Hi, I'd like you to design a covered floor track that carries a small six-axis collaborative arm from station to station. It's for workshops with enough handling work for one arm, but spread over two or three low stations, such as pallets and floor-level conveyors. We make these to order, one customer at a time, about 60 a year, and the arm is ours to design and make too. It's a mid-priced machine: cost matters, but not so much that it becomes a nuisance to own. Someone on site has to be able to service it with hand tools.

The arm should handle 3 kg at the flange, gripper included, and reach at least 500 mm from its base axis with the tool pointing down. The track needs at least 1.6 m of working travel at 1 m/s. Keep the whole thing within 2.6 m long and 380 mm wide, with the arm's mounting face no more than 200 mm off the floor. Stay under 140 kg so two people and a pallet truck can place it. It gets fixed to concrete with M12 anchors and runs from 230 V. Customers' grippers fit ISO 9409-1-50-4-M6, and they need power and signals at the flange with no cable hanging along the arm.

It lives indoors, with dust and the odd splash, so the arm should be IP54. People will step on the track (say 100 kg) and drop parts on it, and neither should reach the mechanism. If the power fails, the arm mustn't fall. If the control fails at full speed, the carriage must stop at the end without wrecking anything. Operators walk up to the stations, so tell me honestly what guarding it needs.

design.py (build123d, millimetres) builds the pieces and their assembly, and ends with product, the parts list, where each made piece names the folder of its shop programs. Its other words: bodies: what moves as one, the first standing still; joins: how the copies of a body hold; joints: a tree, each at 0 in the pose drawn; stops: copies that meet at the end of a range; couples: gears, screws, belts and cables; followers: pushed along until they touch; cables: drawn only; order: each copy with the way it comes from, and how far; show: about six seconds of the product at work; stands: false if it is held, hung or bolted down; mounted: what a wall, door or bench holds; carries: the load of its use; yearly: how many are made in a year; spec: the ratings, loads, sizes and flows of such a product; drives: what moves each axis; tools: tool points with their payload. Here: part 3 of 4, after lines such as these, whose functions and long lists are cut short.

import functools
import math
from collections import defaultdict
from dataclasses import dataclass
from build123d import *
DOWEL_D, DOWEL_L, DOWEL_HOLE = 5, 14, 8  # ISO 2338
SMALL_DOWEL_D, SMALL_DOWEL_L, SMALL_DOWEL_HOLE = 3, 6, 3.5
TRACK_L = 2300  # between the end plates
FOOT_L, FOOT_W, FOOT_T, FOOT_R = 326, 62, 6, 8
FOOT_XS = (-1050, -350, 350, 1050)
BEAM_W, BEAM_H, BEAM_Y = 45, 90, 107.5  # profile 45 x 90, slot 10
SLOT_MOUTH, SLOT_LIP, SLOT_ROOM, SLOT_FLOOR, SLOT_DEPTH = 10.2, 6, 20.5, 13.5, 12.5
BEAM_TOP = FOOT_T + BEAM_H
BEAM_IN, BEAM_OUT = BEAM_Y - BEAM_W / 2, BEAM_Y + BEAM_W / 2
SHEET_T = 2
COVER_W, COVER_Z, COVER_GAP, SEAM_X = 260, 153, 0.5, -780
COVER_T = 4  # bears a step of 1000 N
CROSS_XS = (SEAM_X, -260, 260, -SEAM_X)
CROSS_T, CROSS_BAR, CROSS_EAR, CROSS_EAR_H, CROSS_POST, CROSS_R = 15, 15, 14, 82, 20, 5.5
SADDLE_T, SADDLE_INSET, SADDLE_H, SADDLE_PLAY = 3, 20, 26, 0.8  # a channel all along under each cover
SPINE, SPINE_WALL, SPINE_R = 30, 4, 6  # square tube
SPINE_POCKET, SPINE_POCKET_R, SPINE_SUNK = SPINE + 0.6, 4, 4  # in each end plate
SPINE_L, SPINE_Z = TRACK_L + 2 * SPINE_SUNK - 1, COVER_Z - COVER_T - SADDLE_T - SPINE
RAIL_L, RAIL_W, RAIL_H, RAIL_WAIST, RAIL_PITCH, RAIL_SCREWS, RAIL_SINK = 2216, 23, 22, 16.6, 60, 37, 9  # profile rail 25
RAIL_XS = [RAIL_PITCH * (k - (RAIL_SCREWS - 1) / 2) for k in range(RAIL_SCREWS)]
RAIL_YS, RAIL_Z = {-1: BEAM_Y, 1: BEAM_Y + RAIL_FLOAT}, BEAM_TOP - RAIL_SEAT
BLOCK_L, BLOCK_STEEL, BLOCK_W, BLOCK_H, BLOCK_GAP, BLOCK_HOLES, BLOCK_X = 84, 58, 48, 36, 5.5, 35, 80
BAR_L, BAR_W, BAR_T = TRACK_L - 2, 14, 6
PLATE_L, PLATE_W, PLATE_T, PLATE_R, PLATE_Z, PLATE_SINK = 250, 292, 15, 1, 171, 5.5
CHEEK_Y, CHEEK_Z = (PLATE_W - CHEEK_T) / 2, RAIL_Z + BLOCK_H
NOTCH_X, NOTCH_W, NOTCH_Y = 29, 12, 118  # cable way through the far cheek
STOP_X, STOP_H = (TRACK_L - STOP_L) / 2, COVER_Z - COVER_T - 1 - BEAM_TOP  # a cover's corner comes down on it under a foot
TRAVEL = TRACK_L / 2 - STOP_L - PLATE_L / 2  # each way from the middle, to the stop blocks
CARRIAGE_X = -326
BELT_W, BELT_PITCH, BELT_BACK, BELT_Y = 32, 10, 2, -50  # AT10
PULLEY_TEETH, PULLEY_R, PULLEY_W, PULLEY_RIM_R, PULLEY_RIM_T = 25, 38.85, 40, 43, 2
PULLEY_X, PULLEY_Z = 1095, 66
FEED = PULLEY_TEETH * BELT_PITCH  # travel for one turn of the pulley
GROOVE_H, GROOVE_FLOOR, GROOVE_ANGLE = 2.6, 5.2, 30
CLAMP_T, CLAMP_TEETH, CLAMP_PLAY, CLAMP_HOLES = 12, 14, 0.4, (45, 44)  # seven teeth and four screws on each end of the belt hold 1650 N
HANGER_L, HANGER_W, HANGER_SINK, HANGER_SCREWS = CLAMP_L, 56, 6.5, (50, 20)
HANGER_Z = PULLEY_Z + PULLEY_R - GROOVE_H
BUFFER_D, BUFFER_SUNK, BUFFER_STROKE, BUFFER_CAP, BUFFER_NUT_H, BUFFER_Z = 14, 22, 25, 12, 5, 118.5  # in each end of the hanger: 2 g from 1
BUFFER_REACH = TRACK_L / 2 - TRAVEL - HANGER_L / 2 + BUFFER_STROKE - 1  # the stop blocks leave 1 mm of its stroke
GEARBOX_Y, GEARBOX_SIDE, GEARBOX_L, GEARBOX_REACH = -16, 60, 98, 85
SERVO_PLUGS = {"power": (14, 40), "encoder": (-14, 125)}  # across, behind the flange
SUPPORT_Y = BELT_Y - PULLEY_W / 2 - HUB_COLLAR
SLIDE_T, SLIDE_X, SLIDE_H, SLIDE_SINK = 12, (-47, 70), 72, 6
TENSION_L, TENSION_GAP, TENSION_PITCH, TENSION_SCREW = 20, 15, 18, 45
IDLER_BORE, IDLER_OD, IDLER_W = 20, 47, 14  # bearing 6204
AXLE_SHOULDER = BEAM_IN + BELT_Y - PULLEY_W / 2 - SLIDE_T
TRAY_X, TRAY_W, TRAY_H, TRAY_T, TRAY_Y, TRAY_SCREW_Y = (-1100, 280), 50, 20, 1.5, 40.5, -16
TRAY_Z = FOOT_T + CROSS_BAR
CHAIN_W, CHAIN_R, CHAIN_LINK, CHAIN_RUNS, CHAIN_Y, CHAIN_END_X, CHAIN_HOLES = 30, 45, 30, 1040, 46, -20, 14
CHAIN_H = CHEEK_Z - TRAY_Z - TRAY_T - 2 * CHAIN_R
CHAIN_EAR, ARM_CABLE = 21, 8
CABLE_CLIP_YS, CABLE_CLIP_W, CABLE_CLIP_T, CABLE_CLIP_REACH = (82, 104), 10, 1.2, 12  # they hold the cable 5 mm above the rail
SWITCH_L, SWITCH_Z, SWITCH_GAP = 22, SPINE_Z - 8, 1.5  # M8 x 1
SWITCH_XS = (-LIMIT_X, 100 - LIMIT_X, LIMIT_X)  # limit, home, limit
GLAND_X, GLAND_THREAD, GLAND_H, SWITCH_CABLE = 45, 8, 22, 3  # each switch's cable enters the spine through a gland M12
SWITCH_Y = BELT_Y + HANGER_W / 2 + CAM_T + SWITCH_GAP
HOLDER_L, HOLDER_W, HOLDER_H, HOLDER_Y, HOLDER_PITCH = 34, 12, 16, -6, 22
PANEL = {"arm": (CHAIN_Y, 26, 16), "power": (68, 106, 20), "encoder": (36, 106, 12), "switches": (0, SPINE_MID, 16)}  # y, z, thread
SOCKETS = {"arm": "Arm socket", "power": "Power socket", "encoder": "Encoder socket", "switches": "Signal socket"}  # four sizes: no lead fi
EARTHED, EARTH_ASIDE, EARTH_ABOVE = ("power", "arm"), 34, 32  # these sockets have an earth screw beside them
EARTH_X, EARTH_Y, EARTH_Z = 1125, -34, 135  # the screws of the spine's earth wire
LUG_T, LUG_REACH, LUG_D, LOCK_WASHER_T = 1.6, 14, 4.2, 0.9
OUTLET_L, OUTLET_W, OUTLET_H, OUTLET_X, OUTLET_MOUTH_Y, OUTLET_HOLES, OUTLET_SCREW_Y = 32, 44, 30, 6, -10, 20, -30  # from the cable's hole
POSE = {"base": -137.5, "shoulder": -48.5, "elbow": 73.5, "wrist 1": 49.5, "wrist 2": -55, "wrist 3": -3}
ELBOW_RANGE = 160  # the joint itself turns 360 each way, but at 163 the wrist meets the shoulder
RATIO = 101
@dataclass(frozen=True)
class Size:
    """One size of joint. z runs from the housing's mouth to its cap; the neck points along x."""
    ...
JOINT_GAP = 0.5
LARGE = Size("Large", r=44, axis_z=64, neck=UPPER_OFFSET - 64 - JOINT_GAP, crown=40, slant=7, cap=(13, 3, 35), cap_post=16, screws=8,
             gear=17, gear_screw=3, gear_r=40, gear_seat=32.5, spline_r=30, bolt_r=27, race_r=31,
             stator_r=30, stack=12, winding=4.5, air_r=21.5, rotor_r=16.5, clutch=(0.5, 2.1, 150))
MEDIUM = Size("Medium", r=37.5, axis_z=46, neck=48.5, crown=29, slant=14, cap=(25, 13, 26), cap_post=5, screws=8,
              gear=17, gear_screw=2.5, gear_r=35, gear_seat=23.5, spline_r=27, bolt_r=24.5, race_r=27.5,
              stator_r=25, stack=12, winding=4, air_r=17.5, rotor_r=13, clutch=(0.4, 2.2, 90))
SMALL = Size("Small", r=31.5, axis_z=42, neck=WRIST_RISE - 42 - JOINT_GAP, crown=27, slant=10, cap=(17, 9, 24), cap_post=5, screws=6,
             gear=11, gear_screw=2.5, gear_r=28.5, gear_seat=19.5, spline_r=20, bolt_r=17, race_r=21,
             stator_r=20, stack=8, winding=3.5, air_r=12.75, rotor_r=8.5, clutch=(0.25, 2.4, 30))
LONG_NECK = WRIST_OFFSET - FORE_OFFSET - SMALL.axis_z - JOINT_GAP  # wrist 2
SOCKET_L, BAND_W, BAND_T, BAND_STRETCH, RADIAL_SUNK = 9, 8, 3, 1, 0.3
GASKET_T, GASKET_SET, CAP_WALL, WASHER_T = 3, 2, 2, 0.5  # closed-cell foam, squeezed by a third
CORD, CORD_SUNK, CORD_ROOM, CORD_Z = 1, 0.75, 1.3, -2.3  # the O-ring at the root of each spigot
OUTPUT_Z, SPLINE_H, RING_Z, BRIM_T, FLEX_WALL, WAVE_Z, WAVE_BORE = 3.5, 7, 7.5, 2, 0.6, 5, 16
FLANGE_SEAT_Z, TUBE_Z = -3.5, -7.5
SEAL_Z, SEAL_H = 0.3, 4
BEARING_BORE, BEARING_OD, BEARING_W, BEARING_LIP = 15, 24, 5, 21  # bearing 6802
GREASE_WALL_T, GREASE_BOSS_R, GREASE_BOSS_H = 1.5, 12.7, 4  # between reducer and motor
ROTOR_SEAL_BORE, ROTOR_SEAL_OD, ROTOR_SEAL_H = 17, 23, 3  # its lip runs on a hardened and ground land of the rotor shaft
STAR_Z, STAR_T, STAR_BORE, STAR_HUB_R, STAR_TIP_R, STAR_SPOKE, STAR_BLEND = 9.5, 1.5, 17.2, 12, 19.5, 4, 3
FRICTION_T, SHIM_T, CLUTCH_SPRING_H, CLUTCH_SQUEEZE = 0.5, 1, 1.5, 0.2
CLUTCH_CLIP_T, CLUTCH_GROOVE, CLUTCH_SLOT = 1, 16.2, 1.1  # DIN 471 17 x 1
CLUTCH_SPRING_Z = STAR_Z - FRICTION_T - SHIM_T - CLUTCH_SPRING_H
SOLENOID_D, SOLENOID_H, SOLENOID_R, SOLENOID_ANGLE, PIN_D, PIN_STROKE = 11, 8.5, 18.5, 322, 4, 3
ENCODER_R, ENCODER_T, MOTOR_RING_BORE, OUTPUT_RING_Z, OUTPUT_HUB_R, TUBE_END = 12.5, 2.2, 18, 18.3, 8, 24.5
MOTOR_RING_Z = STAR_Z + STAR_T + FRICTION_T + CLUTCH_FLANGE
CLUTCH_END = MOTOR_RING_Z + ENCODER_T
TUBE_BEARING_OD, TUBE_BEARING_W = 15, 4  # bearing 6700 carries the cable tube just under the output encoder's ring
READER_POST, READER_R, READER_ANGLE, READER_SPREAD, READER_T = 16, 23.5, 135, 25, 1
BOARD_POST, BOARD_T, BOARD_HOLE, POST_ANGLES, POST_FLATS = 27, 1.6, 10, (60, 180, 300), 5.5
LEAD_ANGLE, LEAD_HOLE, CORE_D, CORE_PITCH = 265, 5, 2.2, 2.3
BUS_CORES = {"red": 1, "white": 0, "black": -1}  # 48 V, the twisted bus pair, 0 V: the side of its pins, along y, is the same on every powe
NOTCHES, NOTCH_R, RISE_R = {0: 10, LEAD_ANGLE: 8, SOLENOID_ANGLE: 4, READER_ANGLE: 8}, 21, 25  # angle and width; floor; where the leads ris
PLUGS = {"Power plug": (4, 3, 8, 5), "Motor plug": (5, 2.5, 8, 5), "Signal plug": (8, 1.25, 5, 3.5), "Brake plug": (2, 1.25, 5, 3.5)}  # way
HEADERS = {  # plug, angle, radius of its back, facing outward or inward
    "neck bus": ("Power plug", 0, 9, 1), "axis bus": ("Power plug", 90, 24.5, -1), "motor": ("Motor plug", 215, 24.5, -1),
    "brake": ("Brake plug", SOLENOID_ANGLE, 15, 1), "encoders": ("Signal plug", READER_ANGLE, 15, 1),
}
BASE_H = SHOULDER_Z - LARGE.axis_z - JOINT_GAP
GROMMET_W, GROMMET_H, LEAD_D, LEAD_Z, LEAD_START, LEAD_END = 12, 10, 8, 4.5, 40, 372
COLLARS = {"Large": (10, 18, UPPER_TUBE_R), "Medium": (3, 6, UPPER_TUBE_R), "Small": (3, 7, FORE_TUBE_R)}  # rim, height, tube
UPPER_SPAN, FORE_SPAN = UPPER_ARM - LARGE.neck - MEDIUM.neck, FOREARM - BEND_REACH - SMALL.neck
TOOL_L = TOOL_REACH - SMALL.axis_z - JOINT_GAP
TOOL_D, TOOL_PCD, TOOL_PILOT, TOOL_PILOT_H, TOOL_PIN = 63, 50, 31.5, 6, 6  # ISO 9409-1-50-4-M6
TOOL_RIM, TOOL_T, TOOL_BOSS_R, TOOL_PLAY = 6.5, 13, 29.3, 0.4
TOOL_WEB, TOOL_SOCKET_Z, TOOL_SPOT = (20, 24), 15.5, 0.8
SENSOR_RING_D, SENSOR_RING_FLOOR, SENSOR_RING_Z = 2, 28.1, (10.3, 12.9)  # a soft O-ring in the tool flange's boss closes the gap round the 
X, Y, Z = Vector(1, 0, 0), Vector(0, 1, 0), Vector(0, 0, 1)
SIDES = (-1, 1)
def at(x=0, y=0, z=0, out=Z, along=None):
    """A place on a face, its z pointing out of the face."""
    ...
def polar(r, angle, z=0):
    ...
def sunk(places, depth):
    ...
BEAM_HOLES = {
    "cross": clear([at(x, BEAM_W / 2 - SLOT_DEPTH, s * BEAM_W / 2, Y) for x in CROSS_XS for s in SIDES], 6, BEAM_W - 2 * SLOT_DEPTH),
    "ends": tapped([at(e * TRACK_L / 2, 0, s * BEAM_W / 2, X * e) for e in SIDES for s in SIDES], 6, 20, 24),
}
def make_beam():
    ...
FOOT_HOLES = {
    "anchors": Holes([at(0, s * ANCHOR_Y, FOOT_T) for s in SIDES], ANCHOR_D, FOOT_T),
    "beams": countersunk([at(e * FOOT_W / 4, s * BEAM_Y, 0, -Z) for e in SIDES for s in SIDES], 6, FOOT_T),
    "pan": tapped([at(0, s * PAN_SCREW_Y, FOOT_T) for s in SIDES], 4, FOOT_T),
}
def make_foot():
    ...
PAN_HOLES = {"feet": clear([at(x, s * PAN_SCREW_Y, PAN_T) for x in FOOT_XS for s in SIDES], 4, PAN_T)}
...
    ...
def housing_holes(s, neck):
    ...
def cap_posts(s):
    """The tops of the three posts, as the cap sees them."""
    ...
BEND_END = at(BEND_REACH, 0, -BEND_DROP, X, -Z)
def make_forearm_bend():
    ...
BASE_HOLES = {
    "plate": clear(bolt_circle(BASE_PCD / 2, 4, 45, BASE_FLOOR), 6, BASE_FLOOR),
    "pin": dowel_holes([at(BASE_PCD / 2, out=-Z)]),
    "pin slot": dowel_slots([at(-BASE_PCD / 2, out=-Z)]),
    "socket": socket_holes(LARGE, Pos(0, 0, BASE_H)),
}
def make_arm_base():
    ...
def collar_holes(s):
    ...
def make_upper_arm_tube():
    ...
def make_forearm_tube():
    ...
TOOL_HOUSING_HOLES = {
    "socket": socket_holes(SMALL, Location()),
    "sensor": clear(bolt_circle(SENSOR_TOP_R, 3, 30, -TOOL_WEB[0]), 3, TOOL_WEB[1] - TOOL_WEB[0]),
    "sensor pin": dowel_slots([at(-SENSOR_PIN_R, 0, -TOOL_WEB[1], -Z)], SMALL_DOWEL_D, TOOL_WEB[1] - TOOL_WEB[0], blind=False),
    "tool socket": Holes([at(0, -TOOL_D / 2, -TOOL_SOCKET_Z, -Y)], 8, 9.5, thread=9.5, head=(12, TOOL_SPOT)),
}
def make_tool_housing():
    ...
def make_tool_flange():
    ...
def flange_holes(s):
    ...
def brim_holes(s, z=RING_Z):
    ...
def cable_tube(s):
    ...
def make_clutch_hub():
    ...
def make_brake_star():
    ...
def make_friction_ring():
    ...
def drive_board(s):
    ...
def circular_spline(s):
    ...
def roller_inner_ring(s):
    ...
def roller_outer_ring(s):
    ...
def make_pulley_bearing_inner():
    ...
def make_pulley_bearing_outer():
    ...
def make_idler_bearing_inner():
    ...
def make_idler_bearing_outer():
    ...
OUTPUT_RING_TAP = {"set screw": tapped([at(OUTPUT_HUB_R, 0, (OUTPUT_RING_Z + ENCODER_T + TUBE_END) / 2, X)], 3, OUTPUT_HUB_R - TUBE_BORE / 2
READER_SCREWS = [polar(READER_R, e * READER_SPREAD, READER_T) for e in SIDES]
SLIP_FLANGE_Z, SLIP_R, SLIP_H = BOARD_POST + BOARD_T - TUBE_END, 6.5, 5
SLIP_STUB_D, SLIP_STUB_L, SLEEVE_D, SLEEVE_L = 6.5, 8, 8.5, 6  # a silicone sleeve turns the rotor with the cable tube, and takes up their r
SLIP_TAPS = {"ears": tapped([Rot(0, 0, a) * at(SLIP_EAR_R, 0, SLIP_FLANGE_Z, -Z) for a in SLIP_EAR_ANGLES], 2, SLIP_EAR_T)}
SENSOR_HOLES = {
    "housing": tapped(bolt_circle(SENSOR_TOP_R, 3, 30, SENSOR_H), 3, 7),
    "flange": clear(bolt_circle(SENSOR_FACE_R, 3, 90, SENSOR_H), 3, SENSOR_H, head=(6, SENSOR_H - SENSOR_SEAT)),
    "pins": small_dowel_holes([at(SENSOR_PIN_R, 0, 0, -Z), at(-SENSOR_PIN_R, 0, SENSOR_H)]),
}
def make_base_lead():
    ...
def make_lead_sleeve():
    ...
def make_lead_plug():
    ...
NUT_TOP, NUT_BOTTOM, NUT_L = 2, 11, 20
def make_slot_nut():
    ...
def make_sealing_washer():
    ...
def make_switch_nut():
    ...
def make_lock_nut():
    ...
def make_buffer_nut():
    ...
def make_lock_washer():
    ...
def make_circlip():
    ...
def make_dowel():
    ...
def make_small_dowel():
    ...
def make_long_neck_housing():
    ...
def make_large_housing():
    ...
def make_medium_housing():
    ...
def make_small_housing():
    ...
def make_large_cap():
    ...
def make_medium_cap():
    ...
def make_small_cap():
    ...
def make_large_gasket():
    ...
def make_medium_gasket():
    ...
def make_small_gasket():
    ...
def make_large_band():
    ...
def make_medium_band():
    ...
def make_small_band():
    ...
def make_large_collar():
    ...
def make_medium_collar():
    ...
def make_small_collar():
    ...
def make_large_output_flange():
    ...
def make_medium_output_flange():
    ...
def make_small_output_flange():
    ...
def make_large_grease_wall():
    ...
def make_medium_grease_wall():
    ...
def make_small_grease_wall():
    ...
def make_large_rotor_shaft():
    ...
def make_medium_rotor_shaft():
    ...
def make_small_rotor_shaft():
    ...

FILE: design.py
def make_large_cable_tube():
    return cable_tube(LARGE)


def make_medium_cable_tube():
    return cable_tube(MEDIUM)


def make_small_cable_tube():
    return cable_tube(SMALL)


def make_large_drive_board():
    return drive_board(LARGE)


def make_medium_drive_board():
    return drive_board(MEDIUM)


def make_small_drive_board():
    return drive_board(SMALL)


# ================================================================ where each copy sits, and how it gets there
PLACES, BODIES, FASTENERS = defaultdict(list), defaultdict(list), {}
ORDER, JOINS, JOINTS, STOPS, COUPLES, FOLLOWERS, DRIVES, CABLES = [], [], [], [], [], [], [], []


def point(place, *p):
    return [round(v, 4) for v in (place * Pos(*p)).position]


def way(place, direction):
    return [round(v, 6) for v in (place * Pos(direction)).position - place.position]


def copy(piece, body, place):
    PLACES[piece].append(place)
    BODIES[body].append(f"{piece}-{len(PLACES[piece])}")
    return BODIES[body][-1]


def bring(steps, names, direction, travel):
    steps.append({"put": list(names), "from": list(direction), "travel": travel} if any("put" in s for s in steps) else {"put": list(names)})


def fit(steps, piece, body, places, side=Z, travel=120):
    """Copies of a piece, each brought from that side of its own frame."""
    batches = defaultdict(list)
    names = [copy(piece, body, place) for place in places]
    for name, place in zip(names, places):
        batches[tuple(way(place, side))].append(name)
    for direction, batch in batches.items():
        bring(steps, batch, direction, travel)
    return names


def fasten(steps, kind, d, length, body, frame, places, depth=15):
    piece = f"{kind} screw M{d}x{length}"
    FASTENERS[piece] = (kind, d, length)
    return fit(steps, piece, body, [frame * place for place in places], Z, length + depth)


def seats(holes):
    return sunk(holes.places, holes.head[1] if holes.head else 0)


def aside(steps, name, inner, direction, travel):
    steps.append({"group": name, "steps": inner})
    bring(steps, ["@" + name], direction, travel)


def joint(name, on, moves, place, kind="hinge", **more):
    JOINTS.append({"name": name, "type": kind, "on": on, "moves": moves, "at": point(place, 0, 0, 0), "axis": way(place, Z), **more})


def via(body, place, p, direction):
    return [body, point(place, *p), way(place, Vector(direction).normalized())]


def backward(points):
    return [[body, p, [-v for v in direction]] for body, p, direction in reversed(points)]


def cable(d, colour, points):
    CABLES.append({"d": d, "finish": f"{colour} rubber", "through": points})


def earth_lugs(steps, body, frame, holes):
    fit(steps, "Earth lug", body, [frame * p for p in holes.places], Z, 10)  # on faces that are masked for the coat
    fit(steps, "Lock washer", body, [frame * p for p in sunk(holes.places, -LUG_T)], Z, 10)
    fasten(steps, "Button", 4, 8, body, frame, sunk(holes.places, -LUG_T - LOCK_WASHER_T))


EARTH = "#8fb82a"
FLOOR = Location()
HALF_TURNS = {1: FLOOR, -1: Rot(0, 0, 180)}
CARRIAGE = Pos(CARRIAGE_X, 0, 0)
SLIDE = at(-PULLEY_X, -BEAM_IN, PULLEY_Z, Y)
TENSION = SLIDE * Pos(SLIDE_X[1] + TENSION_GAP + TENSION_L / 2, SLIDE_MID)
GEARBOX = at(PULLEY_X, GEARBOX_Y, PULLEY_Z, -Y)
SERVO = GEARBOX * MOTOR_FACE
WALLS = [HALF_TURNS[s] * Pos(0, BEAM_OUT, 0) for s in SIDES]
ENDS = {e: HALF_TURNS[e] * at(TRACK_L / 2, 0, 0, X) for e in SIDES}


def build_frame():
    crosses = [at(x - CROSS_T / 2, 0, FOOT_T, X) for x in CROSS_XS]
    beams = [HALF_TURNS[s] * Pos(0, BEAM_Y, FOOT_T + BEAM_H / 2) for s in SIDES]
    feet = [Pos(x, 0, 0) for x in FOOT_XS]
    fit(ORDER, "Beam", "frame", beams)
    nuts = [f * p for f in feet for p in sunk(FOOT_HOLES["beams"].places, FOOT_T)] + [w * p for w in WALLS for p in sunk(WALL_HOLES["beam"].places, SHEET_T)]
    nuts += [SLIDE * p for p in sunk(IDLER_SLIDE_HOLES["beam"].places, SLIDE_T)] + [TENSION * p for p in sunk(TENSION_HOLES["beam"].places, SLIDE_T)]
    for x in sorted({round(n.position.X) for n in nuts}, key=abs):  # slid in from the nearer end, the innermost first
        names = [copy("Slot nut", "frame", n) for n in nuts if round(n.position.X) == x]
        bring(ORDER, names, X * math.copysign(1, x), TRACK_L / 2 - abs(x) + NUT_L)
    fit(ORDER, "Cross member", "frame", crosses, Y)
    for beam in beams:
        fasten(ORDER, "Cap", 6, 45, "frame", beam, seats(BEAM_HOLES["cross"]))
    fit(ORDER, "Floor pan", "frame", [Pos(0, 0, FOOT_T)], -Z, 30)
    fit(ORDER, "Foot", "frame", feet, -Z, 30)
    fasten(ORDER, "Sunk", 6, 16, "frame", FLOOR, [f * p for f in feet for p in FOOT_HOLES["beams"].places])
    fasten(ORDER, "Button", 4, 6, "frame", Pos(0, 0, FOOT_T), seats(PAN_HOLES["feet"]))
    fit(ORDER, "Slot bar", "frame", [Pos(0, s * BEAM_Y, BEAM_TOP - SLOT_LIP - BAR_T) for s in SIDES], X, TRACK_L + 10)
    fit(ORDER, "Rail", "frame", [Pos(0, s * RAIL_YS[s], RAIL_Z) for s in SIDES])
    # The front rail is pressed to its shoulder and tightened; the rear rail's screws stay slack until the carriage is whole.
    fasten(ORDER, "Cap", 6, 22, "frame", FLOOR, [Pos(x, s * BEAM_Y, RAIL_Z + RAIL_H - RAIL_SINK) for s in SIDES for x in RAIL_XS])
    for e in SIDES:  # nipples outward: with the short cover off, a grease gun reaches all four along the rails
        fit(ORDER, "Guide block", "carriage", [CARRIAGE * Pos(e * BLOCK_X, s * RAIL_YS[s], RAIL_Z) * HALF_TURNS[e] for s in SIDES], X, TRACK_L / 2 - e * CARRIAGE_X)
    joint("track", "frame", "carriage", at(CARRIAGE_X, 0, CHEEK_Z, X), "slide", range=[-TRAVEL - CARRIAGE_X, TRAVEL - CARRIAGE_X])

    steps, tray = [], Pos(TRAY_MID, TRAY_Y, TRAY_Z)
    fit(steps, "Chain tray", "frame", [tray])
    bring(steps, [copy("Energy chain", "frame", Pos(0, CHAIN_Y, CHEEK_Z - CHAIN_H / 2 - CHAIN_R)),
                  copy("Chain moving end", "carriage", Pos(CHAIN_TOP_X + CHAIN_LINK / 2, CHAIN_Y, CHEEK_Z))], Z, 120)
    fasten(steps, "Button", 4, 8, "frame", tray, seats(TRAY_HOLES["chain"]))
    aside(ORDER, "chain", steps, Z, 150)
    fasten(ORDER, "Button", 4, 8, "frame", tray, seats(TRAY_HOLES["frame"]))

def build_drive():
    mesh = Rot(0, 0, -360 * FIRST_TOOTH / FEED)
    wheel, idler, axle = at(PULLEY_X, BELT_Y, PULLEY_Z, -Y) * mesh, at(-PULLEY_X, BELT_Y, PULLEY_Z, Y) * Rot(0, 0, 180) * mesh.inverse(), SLIDE * Pos(0, 0, SLIDE_T)
    steps, inner = [], []
    fit(inner, "Idler pulley", "idler pulley", [idler])
    for s in SIDES:
        seat = idler * Pos(0, 0, s * (PULLEY_W - IDLER_W) / 2 - IDLER_W / 2)
        rings = [copy("Idler bearing inner", "frame", seat), copy("Idler bearing outer", "idler pulley", seat)]
        bring(inner, rings, Y * s, 30)
        JOINS.extend([[rings[0], "Idler axle-1", "press"], [rings[1], "Idler pulley-1", "press"]])
    fit(steps, "Idler slide", "frame", [SLIDE])
    fit(steps, "Idler axle", "frame", [axle])
    JOINS.extend([["Idler axle-1", "Idler slide-1", "press"], ["Circlip-1", "Idler axle-1", "snap"]])
    aside(steps, "idler wheel", inner, Y, 60)
    fit(steps, "Circlip", "frame", [axle * Pos(0, 0, AXLE_SHOULDER + PULLEY_W)], Z, 15)
    aside(ORDER, "idler", steps, Z, 150)
    fasten(ORDER, "Cap", 6, 16, "frame", SLIDE, seats(IDLER_SLIDE_HOLES["beam"]), 60)
    fit(ORDER, "Tension block", "frame", [TENSION], -Y)
    fasten(ORDER, "Cap", 6, 16, "frame", TENSION, seats(TENSION_HOLES["beam"]))
    fit(ORDER, "Lock nut", "frame", [TENSION * p for p in TENSION_HOLES["jacks"].places], Z, 60)
    fasten(ORDER, "Set", 6, TENSION_SCREW, "frame", TENSION, sunk(TENSION_HOLES["jacks"].places, TENSION_L + TENSION_GAP - TENSION_SCREW))

    steps, support = [], at(PULLEY_X, SUPPORT_Y, PULLEY_Z, -Y)
    bring(steps, [copy("Gearbox case", "frame", GEARBOX), copy("Gearbox output", "drive pulley", GEARBOX * mesh), copy("Gearbox input", "servo rotor", SERVO * Rot(180, 0, 0))], Z, 0)
    bring(steps, [copy("Servo case", "frame", SERVO), copy("Servo rotor", "servo rotor", SERVO)], -X, 50)
    fasten(steps, "Cap", 5, 16, "frame", SERVO, SERVO_SCREWS)
    fit(steps, "Drive bracket", "frame", [GEARBOX])
    fasten(steps, "Cap", 5, 16, "frame", GEARBOX, seats(DRIVE_BRACKET_HOLES["gearbox"]))
    fit(steps, "Key", "drive pulley", [GEARBOX * mesh * KEY_PLACE], Z, 20)
    fit(steps, "Drive pulley", "drive pulley", [wheel])
    fasten(steps, "Set", 5, 12, "drive pulley", wheel, [at(0, KEY_TOP + 12, 0, Y)])
    bring(steps, [copy("Pulley bearing inner", "drive pulley", support), copy("Pulley bearing outer", "frame", support)], -Y, 20)
    JOINS.append(["Pulley bearing inner-1", "Drive pulley-1", "press"])
    fit(steps, "Pulley support", "frame", [support], Z, 20)  # it finds its place on the bearing before its screws are tightened
    panel = []
    fit(panel, "Drive end plate", "frame", [ENDS[1]])
    for name, piece in SOCKETS.items():
        fit(panel, piece, "frame", [ENDS[1] * DRIVE_END_HOLES[name].places[0]], Z, 30)
    earth_lugs(panel, "frame", ENDS[1], DRIVE_END_HOLES["earth"])
    aside(steps, "panel", panel, X, 120)
    fasten(steps, "Cap", 6, 16, "frame", ENDS[1], seats(DRIVE_END_HOLES["bracket"]) + seats(DRIVE_END_HOLES["support"]))
    aside(ORDER, "drive", steps, Z, 200)
    fasten(ORDER, "Cap", 6, 20, "frame", ENDS[1], seats(END_HOLES["beams"]))
    for e in SIDES:
        places = [HALF_TURNS[e] * Pos(STOP_X, e * s * BEAM_Y, BEAM_TOP) for s in SIDES]
        blocks = fit(ORDER, "Stop block", "frame", places)
        fasten(ORDER, "Cap", 6, 50, "frame", FLOOR, [b * p for b in places for p in seats(STOP_HOLES["screws"])])
        STOPS.append({"joint": "track", "at": e * TRAVEL - CARRIAGE_X, "between": ["Belt cheek-1", blocks[0]]})
    ORDER.append({"put": [copy("Belt", "frame", at(0, BELT_Y + BELT_W / 2, PULLEY_Z, -Y))], "in_place": "threaded"})

    joint("drive pulley", "frame", "drive pulley", wheel)
    joint("idler pulley", "frame", "idler pulley", at(-PULLEY_X, BELT_Y, PULLEY_Z, -Y))
    joint("servo rotor", "frame", "servo rotor", SERVO)
    COUPLES.extend([
        {"follows": "drive pulley", "drive": "track", "ratio": -360 / FEED, "between": ["Drive pulley-1", "Belt clamp-1"], "belt": "Belt-1"},
        {"follows": "idler pulley", "drive": "drive pulley", "ratio": 1, "between": ["Idler pulley-1", "Drive pulley-1"], "belt": "Belt-1"},
        {"follows": "servo rotor", "drive": "drive pulley", "ratio": 10, "between": ["Gearbox input-1", "Gearbox output-1"], "unit": True},
    ])
    DRIVES.append({"joint": "track", "by": ["Servo case-1", "Servo rotor-1"], "rated": 280, "peak": 600, "speed": 1000, "brake": True})


def build_carriage():
    steps, hanger, top = [], CARRIAGE * Pos(0, BELT_Y, HANGER_Z), CARRIAGE * Pos(0, 0, PLATE_Z - PLATE_T)
    cam = CARRIAGE * at(0, BELT_Y + HANGER_W / 2, SWITCH_Z, Y)
    near, far = (CARRIAGE * HALF_TURNS[s] * Pos(0, 0, CHEEK_Z) for s in SIDES)
    fit(steps, "Belt hanger", "carriage", [hanger])
    fit(steps, "Switch cam", "carriage", [cam])
    fasten(steps, "Sunk", 3, 10, "carriage", cam, seats(CAM_HOLES["screws"]))
    for end, mouth in zip(("Idler", "Drive"), HANGER_HOLES["buffers"].places):
        name, place = f"{end.lower()} end buffer", hanger * mouth
        pair = [copy("Buffer", "carriage", place), copy("Buffer plunger", name, place)]
        bring(steps, pair, way(place, Z), 2 * BUFFER_SUNK)
        fit(steps, "Buffer nut", "carriage", [place], Z, BUFFER_REACH + 10)
        joint(name, "carriage", name, place, "slide", range=[-BUFFER_STROKE, 0])
        STOPS.extend({"joint": name, "at": stroke, "between": pair} for stroke in (-BUFFER_STROKE, 0))
        FOLLOWERS.append({"joint": name, "between": [pair[1], f"{end} end plate-1"], "toward": 1})  # its own spring returns it
    fit(steps, "Belt cheek", "carriage", [near])
    fasten(steps, "Sunk", 6, 20, "carriage", near, seats(BELT_CHEEK_HOLES["hanger"]))
    aside(ORDER, "belt side", steps, Z, 80)
    fasten(ORDER, "Sunk", 6, 16, "carriage", near, seats(BELT_CHEEK_HOLES["blocks"]))
    clamp = copy("Belt clamp", "carriage", hanger * Pos(0, 0, GROOVE_H - CLAMP_T))
    ORDER.append({"put": [clamp], "path": [[0, 0, -4], [PLATE_L, 0, 0], [0, 48, 0], [0, 0, 100]]})  # run along under the belt, then lifted into the hanger
    fasten(ORDER, "Cap", 5, 30, "carriage", hanger, seats(HANGER_HOLES["clamp"]))

    steps = []
    fit(steps, "Chain cheek", "carriage", [far])
    fit(steps, "Cable clip", "carriage", [far * p for p in CHAIN_CHEEK_HOLES["clips"].places], Z, 20)
    fasten(steps, "Button", 4, 8, "carriage", far, sunk(CHAIN_CHEEK_HOLES["clips"].places, -2 * CABLE_CLIP_T))
    aside(ORDER, "chain side", steps, Z, 80)
    fasten(ORDER, "Sunk", 6, 16, "carriage", far, seats(CHAIN_CHEEK_HOLES["blocks"]))
    fasten(ORDER, "Sunk", 4, 16, "carriage", far, seats(CHAIN_CHEEK_HOLES["chain"]))
    for cheek, place, holes in (("Belt cheek-1", near, BELT_CHEEK_HOLES), ("Chain cheek-1", far, CHAIN_CHEEK_HOLES)):
        JOINS.extend([pin, cheek, "press"] for pin in fit(ORDER, "Dowel", "carriage", [place * p for p in sunk(holes["pins"].places, DOWEL_L / 2)]))

    build_spine()
    fit(ORDER, "Carriage plate", "carriage", [top])
    fasten(ORDER, "Cap", 5, 20, "carriage", top, seats(PLATE_HOLES["cheeks"]))
    # Run from end to end, the carriage now draws the rear rail parallel, and each of that rail's screws is tightened behind it.
    JOINS.extend([pin, "Carriage plate-1", "press"] for pin in fit(ORDER, "Dowel", "carriage", [top * p for p in sunk(PLATE_HOLES["arm pins"].places, DOWEL_L / 2)]))
    earth_lugs(ORDER, "carriage", top, PLATE_HOLES["earth"])
    fit(ORDER, "Arm outlet", "carriage", [top * PLATE_HOLES["cable"].places[0]])
    fasten(ORDER, "Cap", 4, 35, "carriage", top, sunk(PLATE_HOLES["outlet"].places, 5 - OUTLET_H))


def build_spine():
    spine, steps = Pos(0, 0, SPINE_Z), []
    holders = [Pos(x, HOLDER_Y, SPINE_Z - HOLDER_H) for x in SWITCH_XS]
    fit(steps, "Spine", "frame", [spine])
    fit(steps, "Switch holder", "frame", holders, -Z, 30)
    fasten(steps, "Cap", 4, 20, "frame", FLOOR, [h * p for h in holders for p in HOLDER_HOLES["screws"].places])
    fit(steps, "Proximity switch", "frame", [at(x, SWITCH_Y, SWITCH_Z, Y) for x in SWITCH_XS], Z, 40)
    fit(steps, "Switch nut", "frame", [at(x, HOLDER_Y + s * HOLDER_W / 2, SWITCH_Z, Y * s) for x in SWITCH_XS for s in SIDES], Z, 30)
    fit(steps, "Cable gland", "frame", [spine * p for p in SPINE_HOLES["glands"].places], Z, 20)
    earth_lugs(steps, "frame", spine, SPINE_HOLES["earth"])
    ORDER.extend([{"group": "spine", "steps": steps}, {"put": ["@spine"], "path": [[-2 * SPINE_SUNK, 0, 0], [0, 0, 100]]}])
    fasten(ORDER, "Cap", 6, 16, "frame", spine, [Pos(x, 0, SPINE_WALL) for x in CROSS_XS])


def build_cover(name, direction, travel):
    steps, place = [], Pos(sum(COVER_SPANS[name]) / 2, 0, COVER_Z - COVER_T)
    seat = place * Pos(0, -SADDLE_PLAY / 2)
    fit(steps, name, "frame", [place])
    JOINS.append([*fit(steps, name.replace("cover", "saddle"), "frame", [seat], -Z, 30), name + "-1", "weld"])  # stitch welds along both sides
    aside(ORDER, name.lower(), steps, direction, travel)
    fasten(ORDER, "Button", 4, 8, "frame", seat, SADDLE_SCREWS[name])


def build_housing():
    build_cover("Long cover", -X, TRACK_L + 10)  # along the spine, under the carriage plate; it lifts off with the carriage at the idler end
    fit(ORDER, "Idler end plate", "frame", [ENDS[-1]])
    fasten(ORDER, "Cap", 6, 20, "frame", ENDS[-1], seats(END_HOLES["beams"]))
    build_cover("Short cover", Z, 80)
    for piece, wall in zip(("Side wall", "Rear wall"), WALLS):
        fit(ORDER, piece, "frame", [wall], Y)
        fasten(ORDER, "Button", 6, 12, "frame", wall, seats(WALL_HOLES["beam"]))
    JOINS.extend([plug, "Rear wall-1", "snap"] for plug in fit(ORDER, "Hole plug", "frame", [WALLS[1] * p for p in REAR_WALL_HOLES["keys"].places], Z, 10))


def wire_track():
    def panel(name, dz=0):
        return via("frame", FLOOR, (TRACK_L / 2, PANEL[name][0], PANEL[name][1] + dz), X)

    for name, d, colour in (("power", 8, "orange"), ("encoder", 6, "green")):
        x, back = SERVO_PLUGS[name]
        cable(d, colour, [via("frame", SERVO, (x, GEARBOX_SIDE / 2 + 7, z), Z) for z in (12 - back, 60)] + [panel(name)])
    for k, x in enumerate(SWITCH_XS):
        (y, z, _), dz, gland, mouth = PANEL["switches"], (SWITCH_CABLE + 0.5) * (1 - k), x + GLAND_X, SPINE_Z - GLAND_H
        cable(SWITCH_CABLE, "grey", [via("frame", FLOOR, p, d) for p, d in (
            ((x, SWITCH_Y + SWITCH_L, SWITCH_Z), Y), ((x, 18, mouth), -Z), ((x + GLAND_X / 2, 9, mouth - 20), X), ((gland, 0, mouth), Z),
            ((gland, 0, SPINE_Z + GLAND_THREAD - 3), Z), ((gland + 25, y, z + dz), X))] + [panel("switches", dz)])
    inside = TRACK_L / 2 - LUG_D / 2
    for name in EARTHED:  # protective earth, from each of the two sockets to a screw of its own
        y, z, _ = PANEL[name]
        cable(2.6, EARTH, [via("frame", FLOOR, p, d) for p, d in (
            ((inside, y - EARTH_ASIDE + LUG_REACH, z + EARTH_ABOVE), Y), ((inside - 12, y, z + EARTH_ABOVE - 14), -Z))] + [panel(name, 6)])
    cable(2.6, EARTH, [via("frame", FLOOR, p, d) for p, d in (  # and on to the spine and the covers
        ((inside, EARTH_Y, EARTH_Z - LUG_REACH), -Z), ((EARTH_X + 10, EARTH_Y + 3, SPINE_Z - 6), -X), ((EARTH_X, -LUG_REACH, SPINE_Z - LUG_D / 2), Y))])
    low, high, held, bend = TRAY_Z + TRAY_T + CHAIN_H / 2, CHEEK_Z - CHAIN_H / 2, CHEEK_Z - CABLE_CLIP_T - ARM_CABLE / 2, 3 * ARM_CABLE + 1
    cable(ARM_CABLE, "black", [via("frame", FLOOR, (0, CHAIN_Y, low), X), via("frame", FLOOR, (CROSS_XS[-1], CHAIN_Y, PANEL["arm"][1]), X), panel("arm")])
    cable(ARM_CABLE, "black", [via("carriage", CARRIAGE, p, d) for p, d in (
        ((CHAIN_END_X, CHAIN_Y, high), X), ((NOTCH_X - 30, CHAIN_Y, high + 1), X), ((NOTCH_X, CHAIN_Y + 30, held), Y),
        ((NOTCH_X, CHEEK_Y - bend, held), Y), ((NOTCH_X, CHEEK_Y, held + bend), Z), ((NOTCH_X, CHEEK_Y, PLATE_Z + 10), Z))])


@dataclass
class Module:
    """One joint of the arm: its housing's place and body, its output's place and body."""

    name: str
    size: Size
    place: Location
    body: str
    output: Location
    output_body: str
    neck: float
    speed: float = 180


MOTOR_NM = {"Large": 0.6, "Medium": 0.36, "Small": 0.1}  # all day; 2.8 times that for seconds
REDUCER_NM = {"Large": (24, 39, 54), "Medium": (16, 27, 37), "Small": (5, 8.9, 11)}  # at 2000 rpm for the rated life, largest average, repeated peak
EFFICIENCY = 0.7
CLOSE, OVER = Pos(0, 0, -JOINT_GAP), Rot(180, 0, 0)


def on_output(name, s, socket, body, carrier):
    """A joint whose output flange sits in the socket before it, so that its housing turns."""
    output = socket * CLOSE.inverse()
    return Module(name, s, output * Rot(0, 0, POSE[name]), body, output, carrier, s.neck)


def on_neck(name, s, face, body, carried, neck=None, speed=360, zero=0):
    """A joint that is carried by its neck, so that its output turns."""
    place = face * neck_face(s, neck).inverse()
    return Module(name, s, place, body, place * Rot(0, 0, zero + POSE[name]), carried, neck or s.neck, speed)


BASE = CARRIAGE * Pos(0, 0, PLATE_Z)
J1 = on_output("base", LARGE, BASE * Pos(0, 0, BASE_H), "shoulder link", "carriage")
J2 = on_output("shoulder", LARGE, J1.place * neck_face(LARGE), "upper arm", "shoulder link")
UPPER_START = J2.place * neck_face(LARGE)
UPPER_END = UPPER_START * Pos(0, 0, UPPER_SPAN) * OVER
J3 = on_neck("elbow", MEDIUM, UPPER_END, "upper arm", "forearm", speed=180, zero=180)
BEND = J3.output * CLOSE
FORE_START = BEND * BEND_END
FORE_END = FORE_START * Pos(0, 0, FORE_SPAN) * OVER
J4 = on_neck("wrist 1", SMALL, FORE_END, "forearm", "wrist 1 link")
J5 = on_neck("wrist 2", SMALL, J4.output * CLOSE, "wrist 1 link", "wrist 2 link", LONG_NECK)
J6 = on_neck("wrist 3", SMALL, J5.output * CLOSE, "wrist 2 link", "tool")
TOOL = J6.output * CLOSE


def header_place(m, name):
    _, angle, r, facing = HEADERS[name]
    return m.place * polar(r, angle, m.size.board_z + BOARD_T) * HALF_TURNS[facing]


def build_board(m, steps, tube):
    inner = []
    [board] = fit(inner, f"{m.size.name} drive board", m.body, [m.place * Pos(0, 0, m.size.board_z + BOARD_T) * OVER])
    for name, (piece, *_) in HEADERS.items():
        JOINS.append([*fit(inner, piece, m.body, [header_place(m, name)], Z, 15), board, "solder"])
    if m is J6:
        mount = m.place * Pos(0, 0, m.size.wall_z + TUBE_END)
        bring(inner, [copy("Slip ring stator", m.body, mount), copy("Slip ring rotor", m.output_body, mount)], way(mount, Z), 40)
        fasten(inner, "Cap", 2, 5, m.body, mount, sunk(SLIP_TAPS["ears"].places, -BOARD_T))
        [sleeve] = fit(inner, "Slip ring sleeve", m.output_body, [mount * Pos(0, 0, -SLIP_STUB_L)], -Z, 15)
        JOINS.extend([[sleeve, "Slip ring rotor-1", "press"], [sleeve, tube, "press"]])
    aside(steps, f"{m.name} board", inner, way(m.place, Z), 60)


def build_clutch(m, steps, wall, spun):
    """The brake's slip clutch, which is tried for its torque before it is pressed on the rotor shaft."""
    inner, star_body = [], f"{m.name} brake star"
    [hub] = fit(inner, "Clutch hub", spun, [wall])
    fit(inner, "Friction ring", spun, [wall * Pos(0, 0, STAR_Z + STAR_T)], -Z, 20)
    [star] = fit(inner, "Brake star", star_body, [wall * polar(0, SOLENOID_ANGLE + 45, STAR_Z)], -Z, 20)
    [lining] = fit(inner, "Friction ring", spun, [wall * Pos(0, 0, STAR_Z - FRICTION_T)], -Z, 20)
    fit(inner, "Clutch shim", spun, [wall * Pos(0, 0, CLUTCH_SPRING_Z + CLUTCH_SPRING_H)], -Z, 20)
    fit(inner, f"{m.size.name} clutch spring", spun, [wall * polar(0, 30, CLUTCH_SPRING_Z)], -Z, 20)
    [clip] = fit(inner, "Clutch circlip", spun, [wall * Pos(0, 0, CLUTCH_SPRING_Z - CLUTCH_CLIP_T)], -Z, 20)
    rings = [copy(f"Tube bearing {n}", b, wall * Pos(0, 0, CLUTCH_END - TUBE_BEARING_W)) for n, b in (("inner", m.output_body), ("outer", spun))]
    bring(inner, rings, way(wall, Z), 20)
    [fast_ring] = fit(inner, "Motor encoder ring", spun, [wall * Pos(0, 0, MOTOR_RING_Z)], Z, 20)
    JOINS.extend([[clip, hub, "snap"], [rings[1], hub, "glue"], [fast_ring, hub, "glue"]])
    aside(steps, f"{m.name} clutch", inner, way(wall, Z), 60)
    return hub, star_body, [lining, star]


def build_joint(m):
    """The steps that build one joint on the bench."""
    s, size, place, spun, pin_body = m.size, m.size.name, m.place, f"{m.name} rotor", f"{m.name} brake pin"
    up, down, wall = way(place, Z), way(place, -Z), place * Pos(0, 0, s.wall_z)
    steps, shaft_steps, wall_steps, flange_steps, holes = [], [], [], [], housing_holes(s, m.neck)
    [case] = fit(steps, f"{size} housing" if m.neck == s.neck else "Long neck housing", m.body, [place])
    [coils] = fit(steps, f"{size} stator", m.body, [place * Pos(0, 0, s.stack_z)], -Z, 70)

    [shaft] = fit(shaft_steps, f"{size} rotor shaft", spun, [place])
    [magnets] = fit(shaft_steps, f"{size} rotor", spun, [place * Pos(0, 0, s.stack_z - 2)], -Z, 60)
    rear = [copy(f"Rotor bearing {n}", b, place * Pos(0, 0, s.bearing_z)) for n, b in (("inner", spun), ("outer", m.body))]
    bring(shaft_steps, rear, up, 40)
    aside(steps, f"{m.name} shaft", shaft_steps, down, 90)
    hub, star_body, friction = build_clutch(m, steps, wall, spun)  # while the shaft's other end can be backed up

    [partition] = fit(wall_steps, f"{size} grease wall", m.body, [place])
    [lip] = fit(wall_steps, "Rotor seal", m.body, [place * Pos(0, 0, s.gear_seat - GREASE_BOSS_H + ROTOR_SEAL_H) * OVER], Z, 20)
    aside(steps, f"{m.name} grease wall", wall_steps, down, 50)

    wave = copy(f"{size} wave generator", spun, place * Pos(0, 0, WAVE_Z))
    flex, spline = copy(f"{size} flexspline", m.body, place), copy(f"{size} circular spline", m.output_body, m.output)
    bring(steps, [flex, spline, wave, copy(f"{size} output bearing outer", m.body, place), copy(f"{size} output bearing inner", m.output_body, m.output)], down, 50)
    fasten(steps, "Cap", s.gear_screw, round(s.gear_seat - RING_Z + s.gear_grip), m.body, place, seats(brim_holes(s)["housing"]))
    [seal] = fit(steps, f"{size} output seal", m.body, [place * Pos(0, 0, SEAL_Z)], -Z, 20)

    front = [copy(f"Rotor bearing {n}", b, place * Pos(0, 0, OUTPUT_Z - BEARING_W)) for n, b in (("inner", spun), ("outer", m.output_body))]
    bring(steps, front, down, 20)
    [flange] = fit(flange_steps, f"{size} output flange", m.output_body, [m.output])
    [tube] = fit(flange_steps, f"{size} cable tube", m.output_body, [m.output * Pos(0, 0, TUBE_Z)], Z, 20)
    [bush] = fit(flange_steps, "Cable bush", m.output_body, [m.output * CLOSE * Pos(0, 0, -SOCKET_L)], -Z, 10)
    aside(steps, f"{m.name} output", flange_steps, down, 110)  # the two draw out again once the encoder ring's set screw is slack
    fasten(steps, "Cap", s.gear_screw, 12, m.output_body, m.output, seats(flange_holes(s)["spline"]))
    seal_spigot(steps, s, m.output * CLOSE, m.output_body)

    brake = place * holes["solenoid"].places[0]
    solenoid, pin = copy("Brake solenoid", m.body, brake), copy("Brake pin", pin_body, brake)
    bring(steps, [solenoid, pin], up, 60)
    reader = wall * polar(0, READER_ANGLE, READER_POST)
    fit(steps, f"Standoff {READER_POST}", m.body, [place * p for p in holes["reader posts"].places], Z, 60)
    fit(steps, "Encoder reader", m.body, [reader], Z, 60)
    fasten(steps, "Button", 3, 6, m.body, reader, READER_SCREWS)
    slow_ring = wall * HALF_TURNS[1 if s is LARGE else -1]  # the key comes through the neck, or over the low side of the cap's seat
    fit(steps, "Output encoder ring", m.output_body, [slow_ring], Z, 60)
    fasten(steps, "Set", 3, 3, m.output_body, slow_ring, OUTPUT_RING_TAP["set screw"].places, 5)
    fit(steps, f"Standoff {BOARD_POST}", m.body, [place * p for p in holes["board posts"].places], Z, 60)
    build_board(m, steps, tube)
    fit(steps, f"Standoff {s.cap_post}", m.body, [place * p for p in sunk(holes["board posts"].places, -BOARD_POST - BOARD_T)], Z, 40)

    JOINS.extend([a, b, "glue"] for a, b in ((coils, case), (magnets, shaft), (rear[1], case), (tube, flange)))
    JOINS.extend([a, b, "press"] for a, b in ((rear[0], shaft), (front[0], shaft), (wave, shaft), (hub, shaft), (seal, case), (lip, partition), (bush, flange)))
    turns_housing, limit = m in (J1, J2), ELBOW_RANGE if m is J3 else 360
    links = (m.output_body, m.body) if turns_housing else (m.body, m.output_body)
    joint(m.name, *links, place, **({} if m is J6 else {"range": [-limit - POSE[m.name], limit - POSE[m.name]]}))
    joint(spun, m.body, spun, place)
    joint(star_body, spun, star_body, wall * Pos(0, 0, STAR_Z), holds_by=friction)
    joint(pin_body, m.body, pin_body, brake, "slide", range=[0, PIN_STROKE], holds_by=[solenoid, pin])
    STOPS.extend({"joint": pin_body, "at": end, "between": [pin, solenoid]} for end in (0, PIN_STROKE))
    COUPLES.append({"follows": spun, "drive": m.name, "ratio": -RATIO if turns_housing else RATIO, "between": [wave, flex if turns_housing else spline], "unit": True})
    _, average, peak = REDUCER_NM[size]
    DRIVES.append({"joint": m.name, "by": [coils, magnets], "rated": int(min(average, MOTOR_NM[size] * RATIO * EFFICIENCY)), "peak": peak, "speed": m.speed, "brake": True})
    return steps


def seal_spigot(steps, s, face, body):
    steps.append({"put": [copy(f"{s.name} O-ring", body, face * Pos(0, 0, CORD_Z + CORD_ROOM / 2))], "in_place": "opened"})  # stretched over the spigot


def close_joint(m):
    """The cap goes on last, when the cores have been threaded through, put into their plugs and plugged in."""
    s, seat = m.size, m.place * cap_seat(m.size)
    lid = seat * Pos(0, 0, GASKET_SET)
    fit(ORDER, f"{s.name} gasket", m.body, [seat], Z, 30)
    bring(ORDER, [copy(f"{s.name} cap", m.body, lid)], way(m.place, Z), 40)
    fit(ORDER, "Sealing washer", m.body, [lid * p for p in sunk(cap_posts(s), -CAP_WALL)], Z, 25)
    fasten(ORDER, "Button", 3, 6, m.body, lid, sunk(cap_posts(s), -CAP_WALL - WASHER_T))


def couple_up(s, face, body):
    """The radial screws of a socket, and the band that is stretched over them."""
    fasten(ORDER, "Sunk", 3, 10, body, FLOOR, sunk(socket_holes(s, face).places, RADIAL_SUNK))
    ORDER.append({"put": [copy(f"{s.name} band", body, face * Pos(0, 0, -(SOCKET_L + BAND_W) / 2))], "in_place": "opened"})


def build_link(piece, body, start, end, sizes):
    steps = []
    [first] = fit(steps, f"{sizes[0].name} collar", body, [start])
    [tube] = fit(steps, piece, body, [start * Pos(0, 0, COLLARS[sizes[0].name][1])], Z, 30)
    [second] = fit(steps, f"{sizes[1].name} collar", body, [end], -Z, 30)
    for s, face, end_piece in zip(sizes, (start, end), (first, second)):
        [pin] = fit(steps, "Small dowel", body, [face * p for p in sunk(collar_holes(s)["pin"].places, SMALL_DOWEL_L)], Z, 15)
        JOINS.extend([[end_piece, tube, "glue"], [pin, end_piece, "press"]])
        seal_spigot(steps, s, face, body)
    aside(ORDER, piece.lower(), steps, way(start, Z), 30)
    couple_up(sizes[0], start, body)


def build_arm():
    steps, lead = [], BASE * at(0, LEAD_END, LEAD_Z, Y)
    bring(ORDER, [copy("Base lead", "carriage", BASE), copy("Lead sleeve", "carriage", lead), copy("Lead plug", "carriage", lead)], Z, 60)
    fit(ORDER, "Arm base", "carriage", [BASE])
    fasten(ORDER, "Cap", 6, 30, "carriage", BASE, seats(BASE_HOLES["plate"]))  # then sealant round their heads and the base's edge
    for m in (J1, J2):
        aside(ORDER, f"{m.name} joint", build_joint(m), way(m.place, Z), 30)
        couple_up(LARGE, m.output * CLOSE, m.output_body)
    build_link("Upper arm tube", "upper arm", UPPER_START, UPPER_END, (LARGE, MEDIUM))
    for m in (J3, J4, J5, J6):
        face = m.place * neck_face(m.size, m.neck)
        aside(ORDER, f"{m.name} joint", build_joint(m), way(face, -Z), 30)
        couple_up(m.size, face, m.body)
        if m is J3:
            fit(ORDER, "Forearm bend", "forearm", [BEND], -Z, 30)
            couple_up(MEDIUM, BEND, "forearm")
            build_link("Forearm tube", "forearm", FORE_START, FORE_END, (SMALL, SMALL))
    sensor = TOOL * Pos(0, 0, TOOL_T - TOOL_L)
    fit(steps, "Force sensor", "tool", [sensor])
    JOINS.extend([pin, "Force sensor-1", "press"] for pin in fit(steps, "Small dowel", "tool", [sensor * p for p in sunk(SENSOR_HOLES["pins"].places, SMALL_DOWEL_L / 2)], Z, 15))
    fit(steps, "Tool flange", "tool", [TOOL * Pos(0, 0, -TOOL_L)], -Z, 20)
    steps.append({"put": [copy("Sensor ring", "tool", TOOL * Pos(0, 0, sum(SENSOR_RING_Z) / 2 - TOOL_L))], "in_place": "opened"})  # stretched over the boss
    fasten(steps, "Cap", 3, 10, "tool", sensor, seats(SENSOR_HOLES["flange"]))
    fit(steps, "Tool housing", "tool", [TOOL], Z, 40)
    fasten(steps, "Cap", 3, 10, "tool", TOOL, seats(TOOL_HOUSING_HOLES["sensor"]))
    fit(steps, "Tool socket", "tool", [TOOL * seats(TOOL_HOUSING_HOLES["tool socket"])[0]], Z, 20)
    aside(ORDER, "tool end", steps, way(TOOL, -Z), 30)
    couple_up(SMALL, TOOL, "tool")
    for m in (J1, J2, J3, J4, J5, J6):
        close_joint(m)


def mouth(m, name, y):
    """A lead where it leaves that plug of a joint's board."""
    _, _, length, height = PLUGS[HEADERS[name][0]]
    return via(m.body, header_place(m, name), (length, y, height / 2), X)


def plug_z(m, name):
    return m.size.board_z + BOARD_T + PLUGS[HEADERS[name][0]][3] / 2


def bus_mouth(m, name, side):
    """A core where it leaves its own pin of a power plug."""
    ways, pitch, *_ = PLUGS["Power plug"]
    return mouth(m, name, side * pitch * (ways - 1) / 2)

def notch_way(m, name, y):
    """A lead from a plug that faces outward, down through the notch in front of it."""
    piece, angle, r, _ = HEADERS[name]
    bend = RISE_R - r - PLUGS[piece][2]
    return [mouth(m, name, y), via(m.body, m.place * polar(RISE_R, angle), (0, y, plug_z(m, name) - bend), -Z)]


def axis_way(m, side):
    """A core from a joint's board, down through the cable tube, in which the three twist to meet the next neck."""
    y, z, bend = side * CORE_PITCH, plug_z(m, "axis bus"), 7
    twist = math.remainder((m.place.inverse() * m.output).orientation.Z - 90, 360)
    return [bus_mouth(m, "axis bus", side), via(m.body, m.place, (y, bend, z), -Y), via(m.body, m.place, (y, 0, z - bend), -Z),
            via(m.body, m.place * Rot(0, 0, twist / 2), (y, 0, m.size.wall_z), -Z), via(m.output_body, m.output, (0, -y, TUBE_Z), -Z)]


def link_way(body, start, span, side):
    """A core halfway along a link's tube, in which the three make half a twist, so that each meets its own pin at both ends."""
    return [via(body, start, (3 * side * CORE_PITCH, 0, span / 2), Z)]


def neck_way(m, side):
    """A core from a joint's board, through the pocket into the neck."""
    s, y, bend = m.size, side * CORE_PITCH, 8
    points = [((s.pocket_x + 2, y, s.axis_z + bend), -Z)] * (s.wall_z > s.axis_z) + [((s.pocket_x + 2 + bend, y, s.axis_z), X)]
    return [bus_mouth(m, "neck bus", side), notch_way(m, "neck bus", y)[-1]] + [via(m.body, m.place, p, d) for p, d in points]


def wire_joint(m):
    s, bend = m.size, 5.5
    motor, brake, reader = (m.place * polar(0, a, s.wall_z) for a in (LEAD_ANGLE, SOLENOID_ANGLE, READER_ANGLE))
    top = plug_z(m, "motor") - s.wall_z
    for k, colour in enumerate(("blue", "blue", "blue", "white")):  # three phases and the thermistor's pair, led out past the brake star
        y, bundled = 1.65 * (k - 1.5), polar(1.2, (225, 315, 135, 45)[k]).position
        points = [(s.lead_r + bundled.X, bundled.Y, z) for z in (s.bearing_z - 2 - s.wall_z, 0)] + [(RISE_R, y, z) for z in (MOTOR_RING_Z, top - bend)]
        over = [via(m.body, motor, (RISE_R - bend - run, y, top), -X) for run in (0, 3)]
        cable(1.6, colour, [via(m.body, motor, p, Z) for p in points] + over + backward([mouth(m, "motor", y)]))
    for y in (-0.6, 0.6):
        cable(1, "yellow", notch_way(m, "brake", y) + [via(m.body, brake, (SOLENOID_R + SOLENOID_D / 2 - 1, y, SOLENOID_H), -Z)])
    cable(1.6, "grey", notch_way(m, "encoders", 0) + [via(m.body, reader, (RISE_R, 0, READER_POST + READER_T), -Z)])


def wire_arm():
    for colour, side in BUS_CORES.items():
        y = side * CORE_PITCH
        for points in (
            axis_way(J1, side) + [via("carriage", BASE, (y, 0, LEAD_Z + 30), -Z), via("carriage", BASE, (y, LEAD_START, LEAD_Z), Y)],
            neck_way(J1, side) + backward(axis_way(J2, side)),
            neck_way(J2, side) + link_way("upper arm", UPPER_START, UPPER_SPAN, side) + backward(neck_way(J3, side)),
            axis_way(J3, side) + [via("forearm", FORE_START, (0, -y, 0), Z)] + link_way("forearm", FORE_START, FORE_SPAN, side) + backward(neck_way(J4, side)),
            axis_way(J4, side) + backward(neck_way(J5, side)),
            axis_way(J5, side) + backward(neck_way(J6, side)),
            [via("tool", J6.output, (0, y, SMALL.wall_z + TUBE_END - SLIP_STUB_L), -Z), via("tool", TOOL, (0, y, -TOOL_WEB[1]), -Z)],
        ):
            cable(CORE_D, colour, points)
        top = SMALL.board_z + BOARD_T + SLIP_H  # the slip ring's own leads go to the plug on wrist 3's board
        cable(1.2, colour, [bus_mouth(J6, "axis bus", side), via(J6.body, J6.place, (y, 4, top + 4), -Y), via(J6.body, J6.place, (y, 0, top), -Z)])
    cable(CORE_D, EARTH, [via("carriage", BASE, (0, y, LUG_D / 2), Y) for y in (LUG_REACH, LEAD_START)])
    for m in (J1, J2, J3, J4, J5, J6):
        wire_joint(m)
    cable(2, "grey", [via("tool", TOOL, (3, -2, -TOOL_WEB[1]), Z), via("tool", TOOL, (2, -10.5, -TOOL_SOCKET_Z), -Y), via("tool", TOOL, (0, TOOL_SPOT + 7 - TOOL_D / 2, -TOOL_SOCKET_Z), -Y)])


for stage in (build_frame, build_drive, build_carriage, build_housing, build_arm, wire_track, wire_arm):
    stage()


def copies(piece, shape):
    return [place * shape for place in PLACES[piece]]


if __name__ == "__main__":
    assembly = Compound(children=[
        *copies("Beam", make_beam()),  # Beam
        *copies("Cross member", make_cross_member()),  # Cross member
        *copies("Foot", make_foot()),  # Foot
        *copies("Slot bar", make_slot_bar()),  # Slot bar
        *copies("Floor pan", make_floor_pan()),  # Floor pan
        *copies("Side wall", make_side_wall()),  # Side wall
        *copies("Rear wall", make_rear_wall()),  # Rear wall
        *copies("Idler end plate", make_idler_end_plate()),  # Idler end plate
        *copies("Drive end plate", make_drive_end_plate()),  # Drive end plate
        *copies("Short cover", make_short_cover()),  # Short cover
        *copies("Long cover", make_long_cover()),  # Long cover
        *copies("Short saddle", make_short_saddle()),  # Short saddle
        *copies("Long saddle", make_long_saddle()),  # Long saddle
        *copies("Spine", make_spine()),  # Spine
        *copies("Stop block", make_stop_block()),  # Stop block
        *copies("Chain tray", make_chain_tray()),  # Chain tray
        *copies("Switch holder", make_switch_holder()),  # Switch holder
        *copies("Carriage plate", make_carriage_plate()),  # Carriage plate
        *copies("Belt cheek", make_belt_cheek()),  # Belt cheek
        *copies("Chain cheek", make_chain_cheek()),  # Chain cheek
        *copies("Belt hanger", make_belt_hanger()),  # Belt hanger
        *copies("Belt clamp", make_belt_clamp()),  # Belt clamp
        *copies("Switch cam", make_switch_cam()),  # Switch cam
        *copies("Drive bracket", make_drive_bracket()),  # Drive bracket
        *copies("Pulley support", make_pulley_support()),  # Pulley support
        *copies("Idler slide", make_idler_slide()),  # Idler slide
        *copies("Tension block", make_tension_block()),  # Tension block
        *copies("Idler axle", make_idler_axle()),  # Idler axle
        *copies("Arm base", make_arm_base()),  # Arm base
        *copies("Long neck housing", make_long_neck_housing()),  # Long neck housing
        *copies("Forearm bend", make_forearm_bend()),  # Forearm bend
        *copies("Upper arm tube", make_upper_arm_tube()),  # Upper arm tube
        *copies("Forearm tube", make_forearm_tube()),  # Forearm tube
        *copies("Tool housing", make_tool_housing()),  # Tool housing
        *copies("Tool flange", make_tool_flange()),  # Tool flange
        *copies("Brake star", make_brake_star()),  # Brake star
        *copies("Clutch hub", make_clutch_hub()),  # Clutch hub
        *copies("Friction ring", make_friction_ring()),  # Friction ring
        *copies("Large housing", make_large_housing()),  # Large housing
        *copies("Large cap", make_large_cap()),  # Large cap
        *copies("Large gasket", make_large_gasket()),  # Large gasket
        *copies("Large band", make_large_band()),  # Large band
        *copies("Large collar", make_large_collar()),  # Large collar
        *copies("Large output flange", make_large_output_flange()),  # Large output flange
        *copies("Large grease wall", make_large_grease_wall()),  # Large grease wall
        *copies("Large rotor shaft", make_large_rotor_shaft()),  # Large rotor shaft
        *copies("Large cable tube", make_large_cable_tube()),  # Large cable tube
        *copies("Large drive board", make_large_drive_board()),  # Large drive board
        *copies("Medium housing", make_medium_housing()),  # Medium housing
        *copies("Medium cap", make_medium_cap()),  # Medium cap
        *copies("Medium gasket", make_medium_gasket()),  # Medium gasket
        *copies("Medium band", make_medium_band()),  # Medium band
        *copies("Medium collar", make_medium_collar()),  # Medium collar
        *copies("Medium output flange", make_medium_output_flange()),  # Medium output flange
        *copies("Medium grease wall", make_medium_grease_wall()),  # Medium grease wall
        *copies("Medium rotor shaft", make_medium_rotor_shaft()),  # Medium rotor shaft
        *copies("Medium cable tube", make_medium_cable_tube()),  # Medium cable tube
        *copies("Medium drive board", make_medium_drive_board()),  # Medium drive board
        *copies("Small housing", make_small_housing()),  # Small housing
        *copies("Small cap", make_small_cap()),  # Small cap
        *copies("Small gasket", make_small_gasket()),  # Small gasket
        *copies("Small band", make_small_band()),  # Small band
        *copies("Small collar", make_small_collar()),  # Small collar
        *copies("Small output flange", make_small_output_flange()),  # Small output flange
        *copies("Small grease wall", make_small_grease_wall()),  # Small grease wall
        *copies("Small rotor shaft", make_small_rotor_shaft()),  # Small rotor shaft
        *copies("Small cable tube", make_small_cable_tube()),  # Small cable tube
        *copies("Small drive board", make_small_drive_board()),  # Small drive board
        *copies("Rail", make_rail()),  # Rail
        *copies("Guide block", make_guide_block()),  # Guide block
        *copies("Buffer", make_buffer()),  # Buffer
        *copies("Buffer plunger", make_buffer_plunger()),  # Buffer plunger
        *copies("Buffer nut", make_buffer_nut()),  # Buffer nut
        *copies("Belt", make_belt()),  # Belt
        *copies("Drive pulley", make_drive_pulley()),  # Drive pulley
        *copies("Idler pulley", make_idler_pulley()),  # Idler pulley
        *copies("Idler bearing inner", make_idler_bearing_inner()),  # Idler bearing inner
        *copies("Idler bearing outer", make_idler_bearing_outer()),  # Idler bearing outer
        *copies("Pulley bearing inner", make_pulley_bearing_inner()),  # Pulley bearing inner
        *copies("Pulley bearing outer", make_pulley_bearing_outer()),  # Pulley bearing outer
        *copies("Circlip", make_circlip()),  # Circlip
        *copies("Gearbox case", make_gearbox_case()),  # Gearbox case
        *copies("Gearbox output", make_gearbox_output()),  # Gearbox output
        *copies("Gearbox input", make_gearbox_input()),  # Gearbox input
        *copies("Key", make_key()),  # Key
        *copies("Servo case", make_servo_case()),  # Servo case
        *copies("Servo rotor", make_servo_rotor()),  # Servo rotor
        *copies("Energy chain", make_energy_chain()),  # Energy chain
        *copies("Chain moving end", make_chain_moving_end()),  # Chain moving end
        *copies("Proximity switch", make_proximity_switch()),  # Proximity switch
        *copies("Cable gland", make_cable_gland()),  # Cable gland
        *copies("Cable clip", make_cable_clip()),  # Cable clip
        *copies("Hole plug", make_hole_plug()),  # Hole plug
        *copies("Earth lug", make_earth_lug()),  # Earth lug
        *copies("Lock washer", make_lock_washer()),  # Lock washer
        *copies("Sealing washer", make_sealing_washer()),  # Sealing washer
        *copies("Lock nut", make_lock_nut()),  # Lock nut
        *copies("Switch nut", make_switch_nut()),  # Switch nut
        *copies("Power socket", make_power_socket()),  # Power socket
        *copies("Signal socket", make_signal_socket()),  # Signal socket
        *copies("Arm socket", make_arm_socket()),  # Arm socket
        *copies("Encoder socket", make_encoder_socket()),  # Encoder socket
        *copies("Arm outlet", make_arm_outlet()),  # Arm outlet
        *copies("Slot nut", make_slot_nut()),  # Slot nut
        *copies("Dowel", make_dowel()),  # Dowel
        *copies("Small dowel", make_small_dowel()),  # Small dowel
        *copies("Base lead", make_base_lead()),  # Base lead
        *copies("Lead sleeve", make_lead_sleeve()),  # Lead sleeve
        *copies("Lead plug", make_lead_plug()),  # Lead plug
        *copies("Large circular spline", circular_spline(LARGE)),  # Large circular spline
        *copies("Large output bearing inner", roller_inner_ring(LARGE)),  # Large output bearing inner
        *copies("Large output bearing outer", roller_outer_ring(LARGE)),  # Large output bearing outer
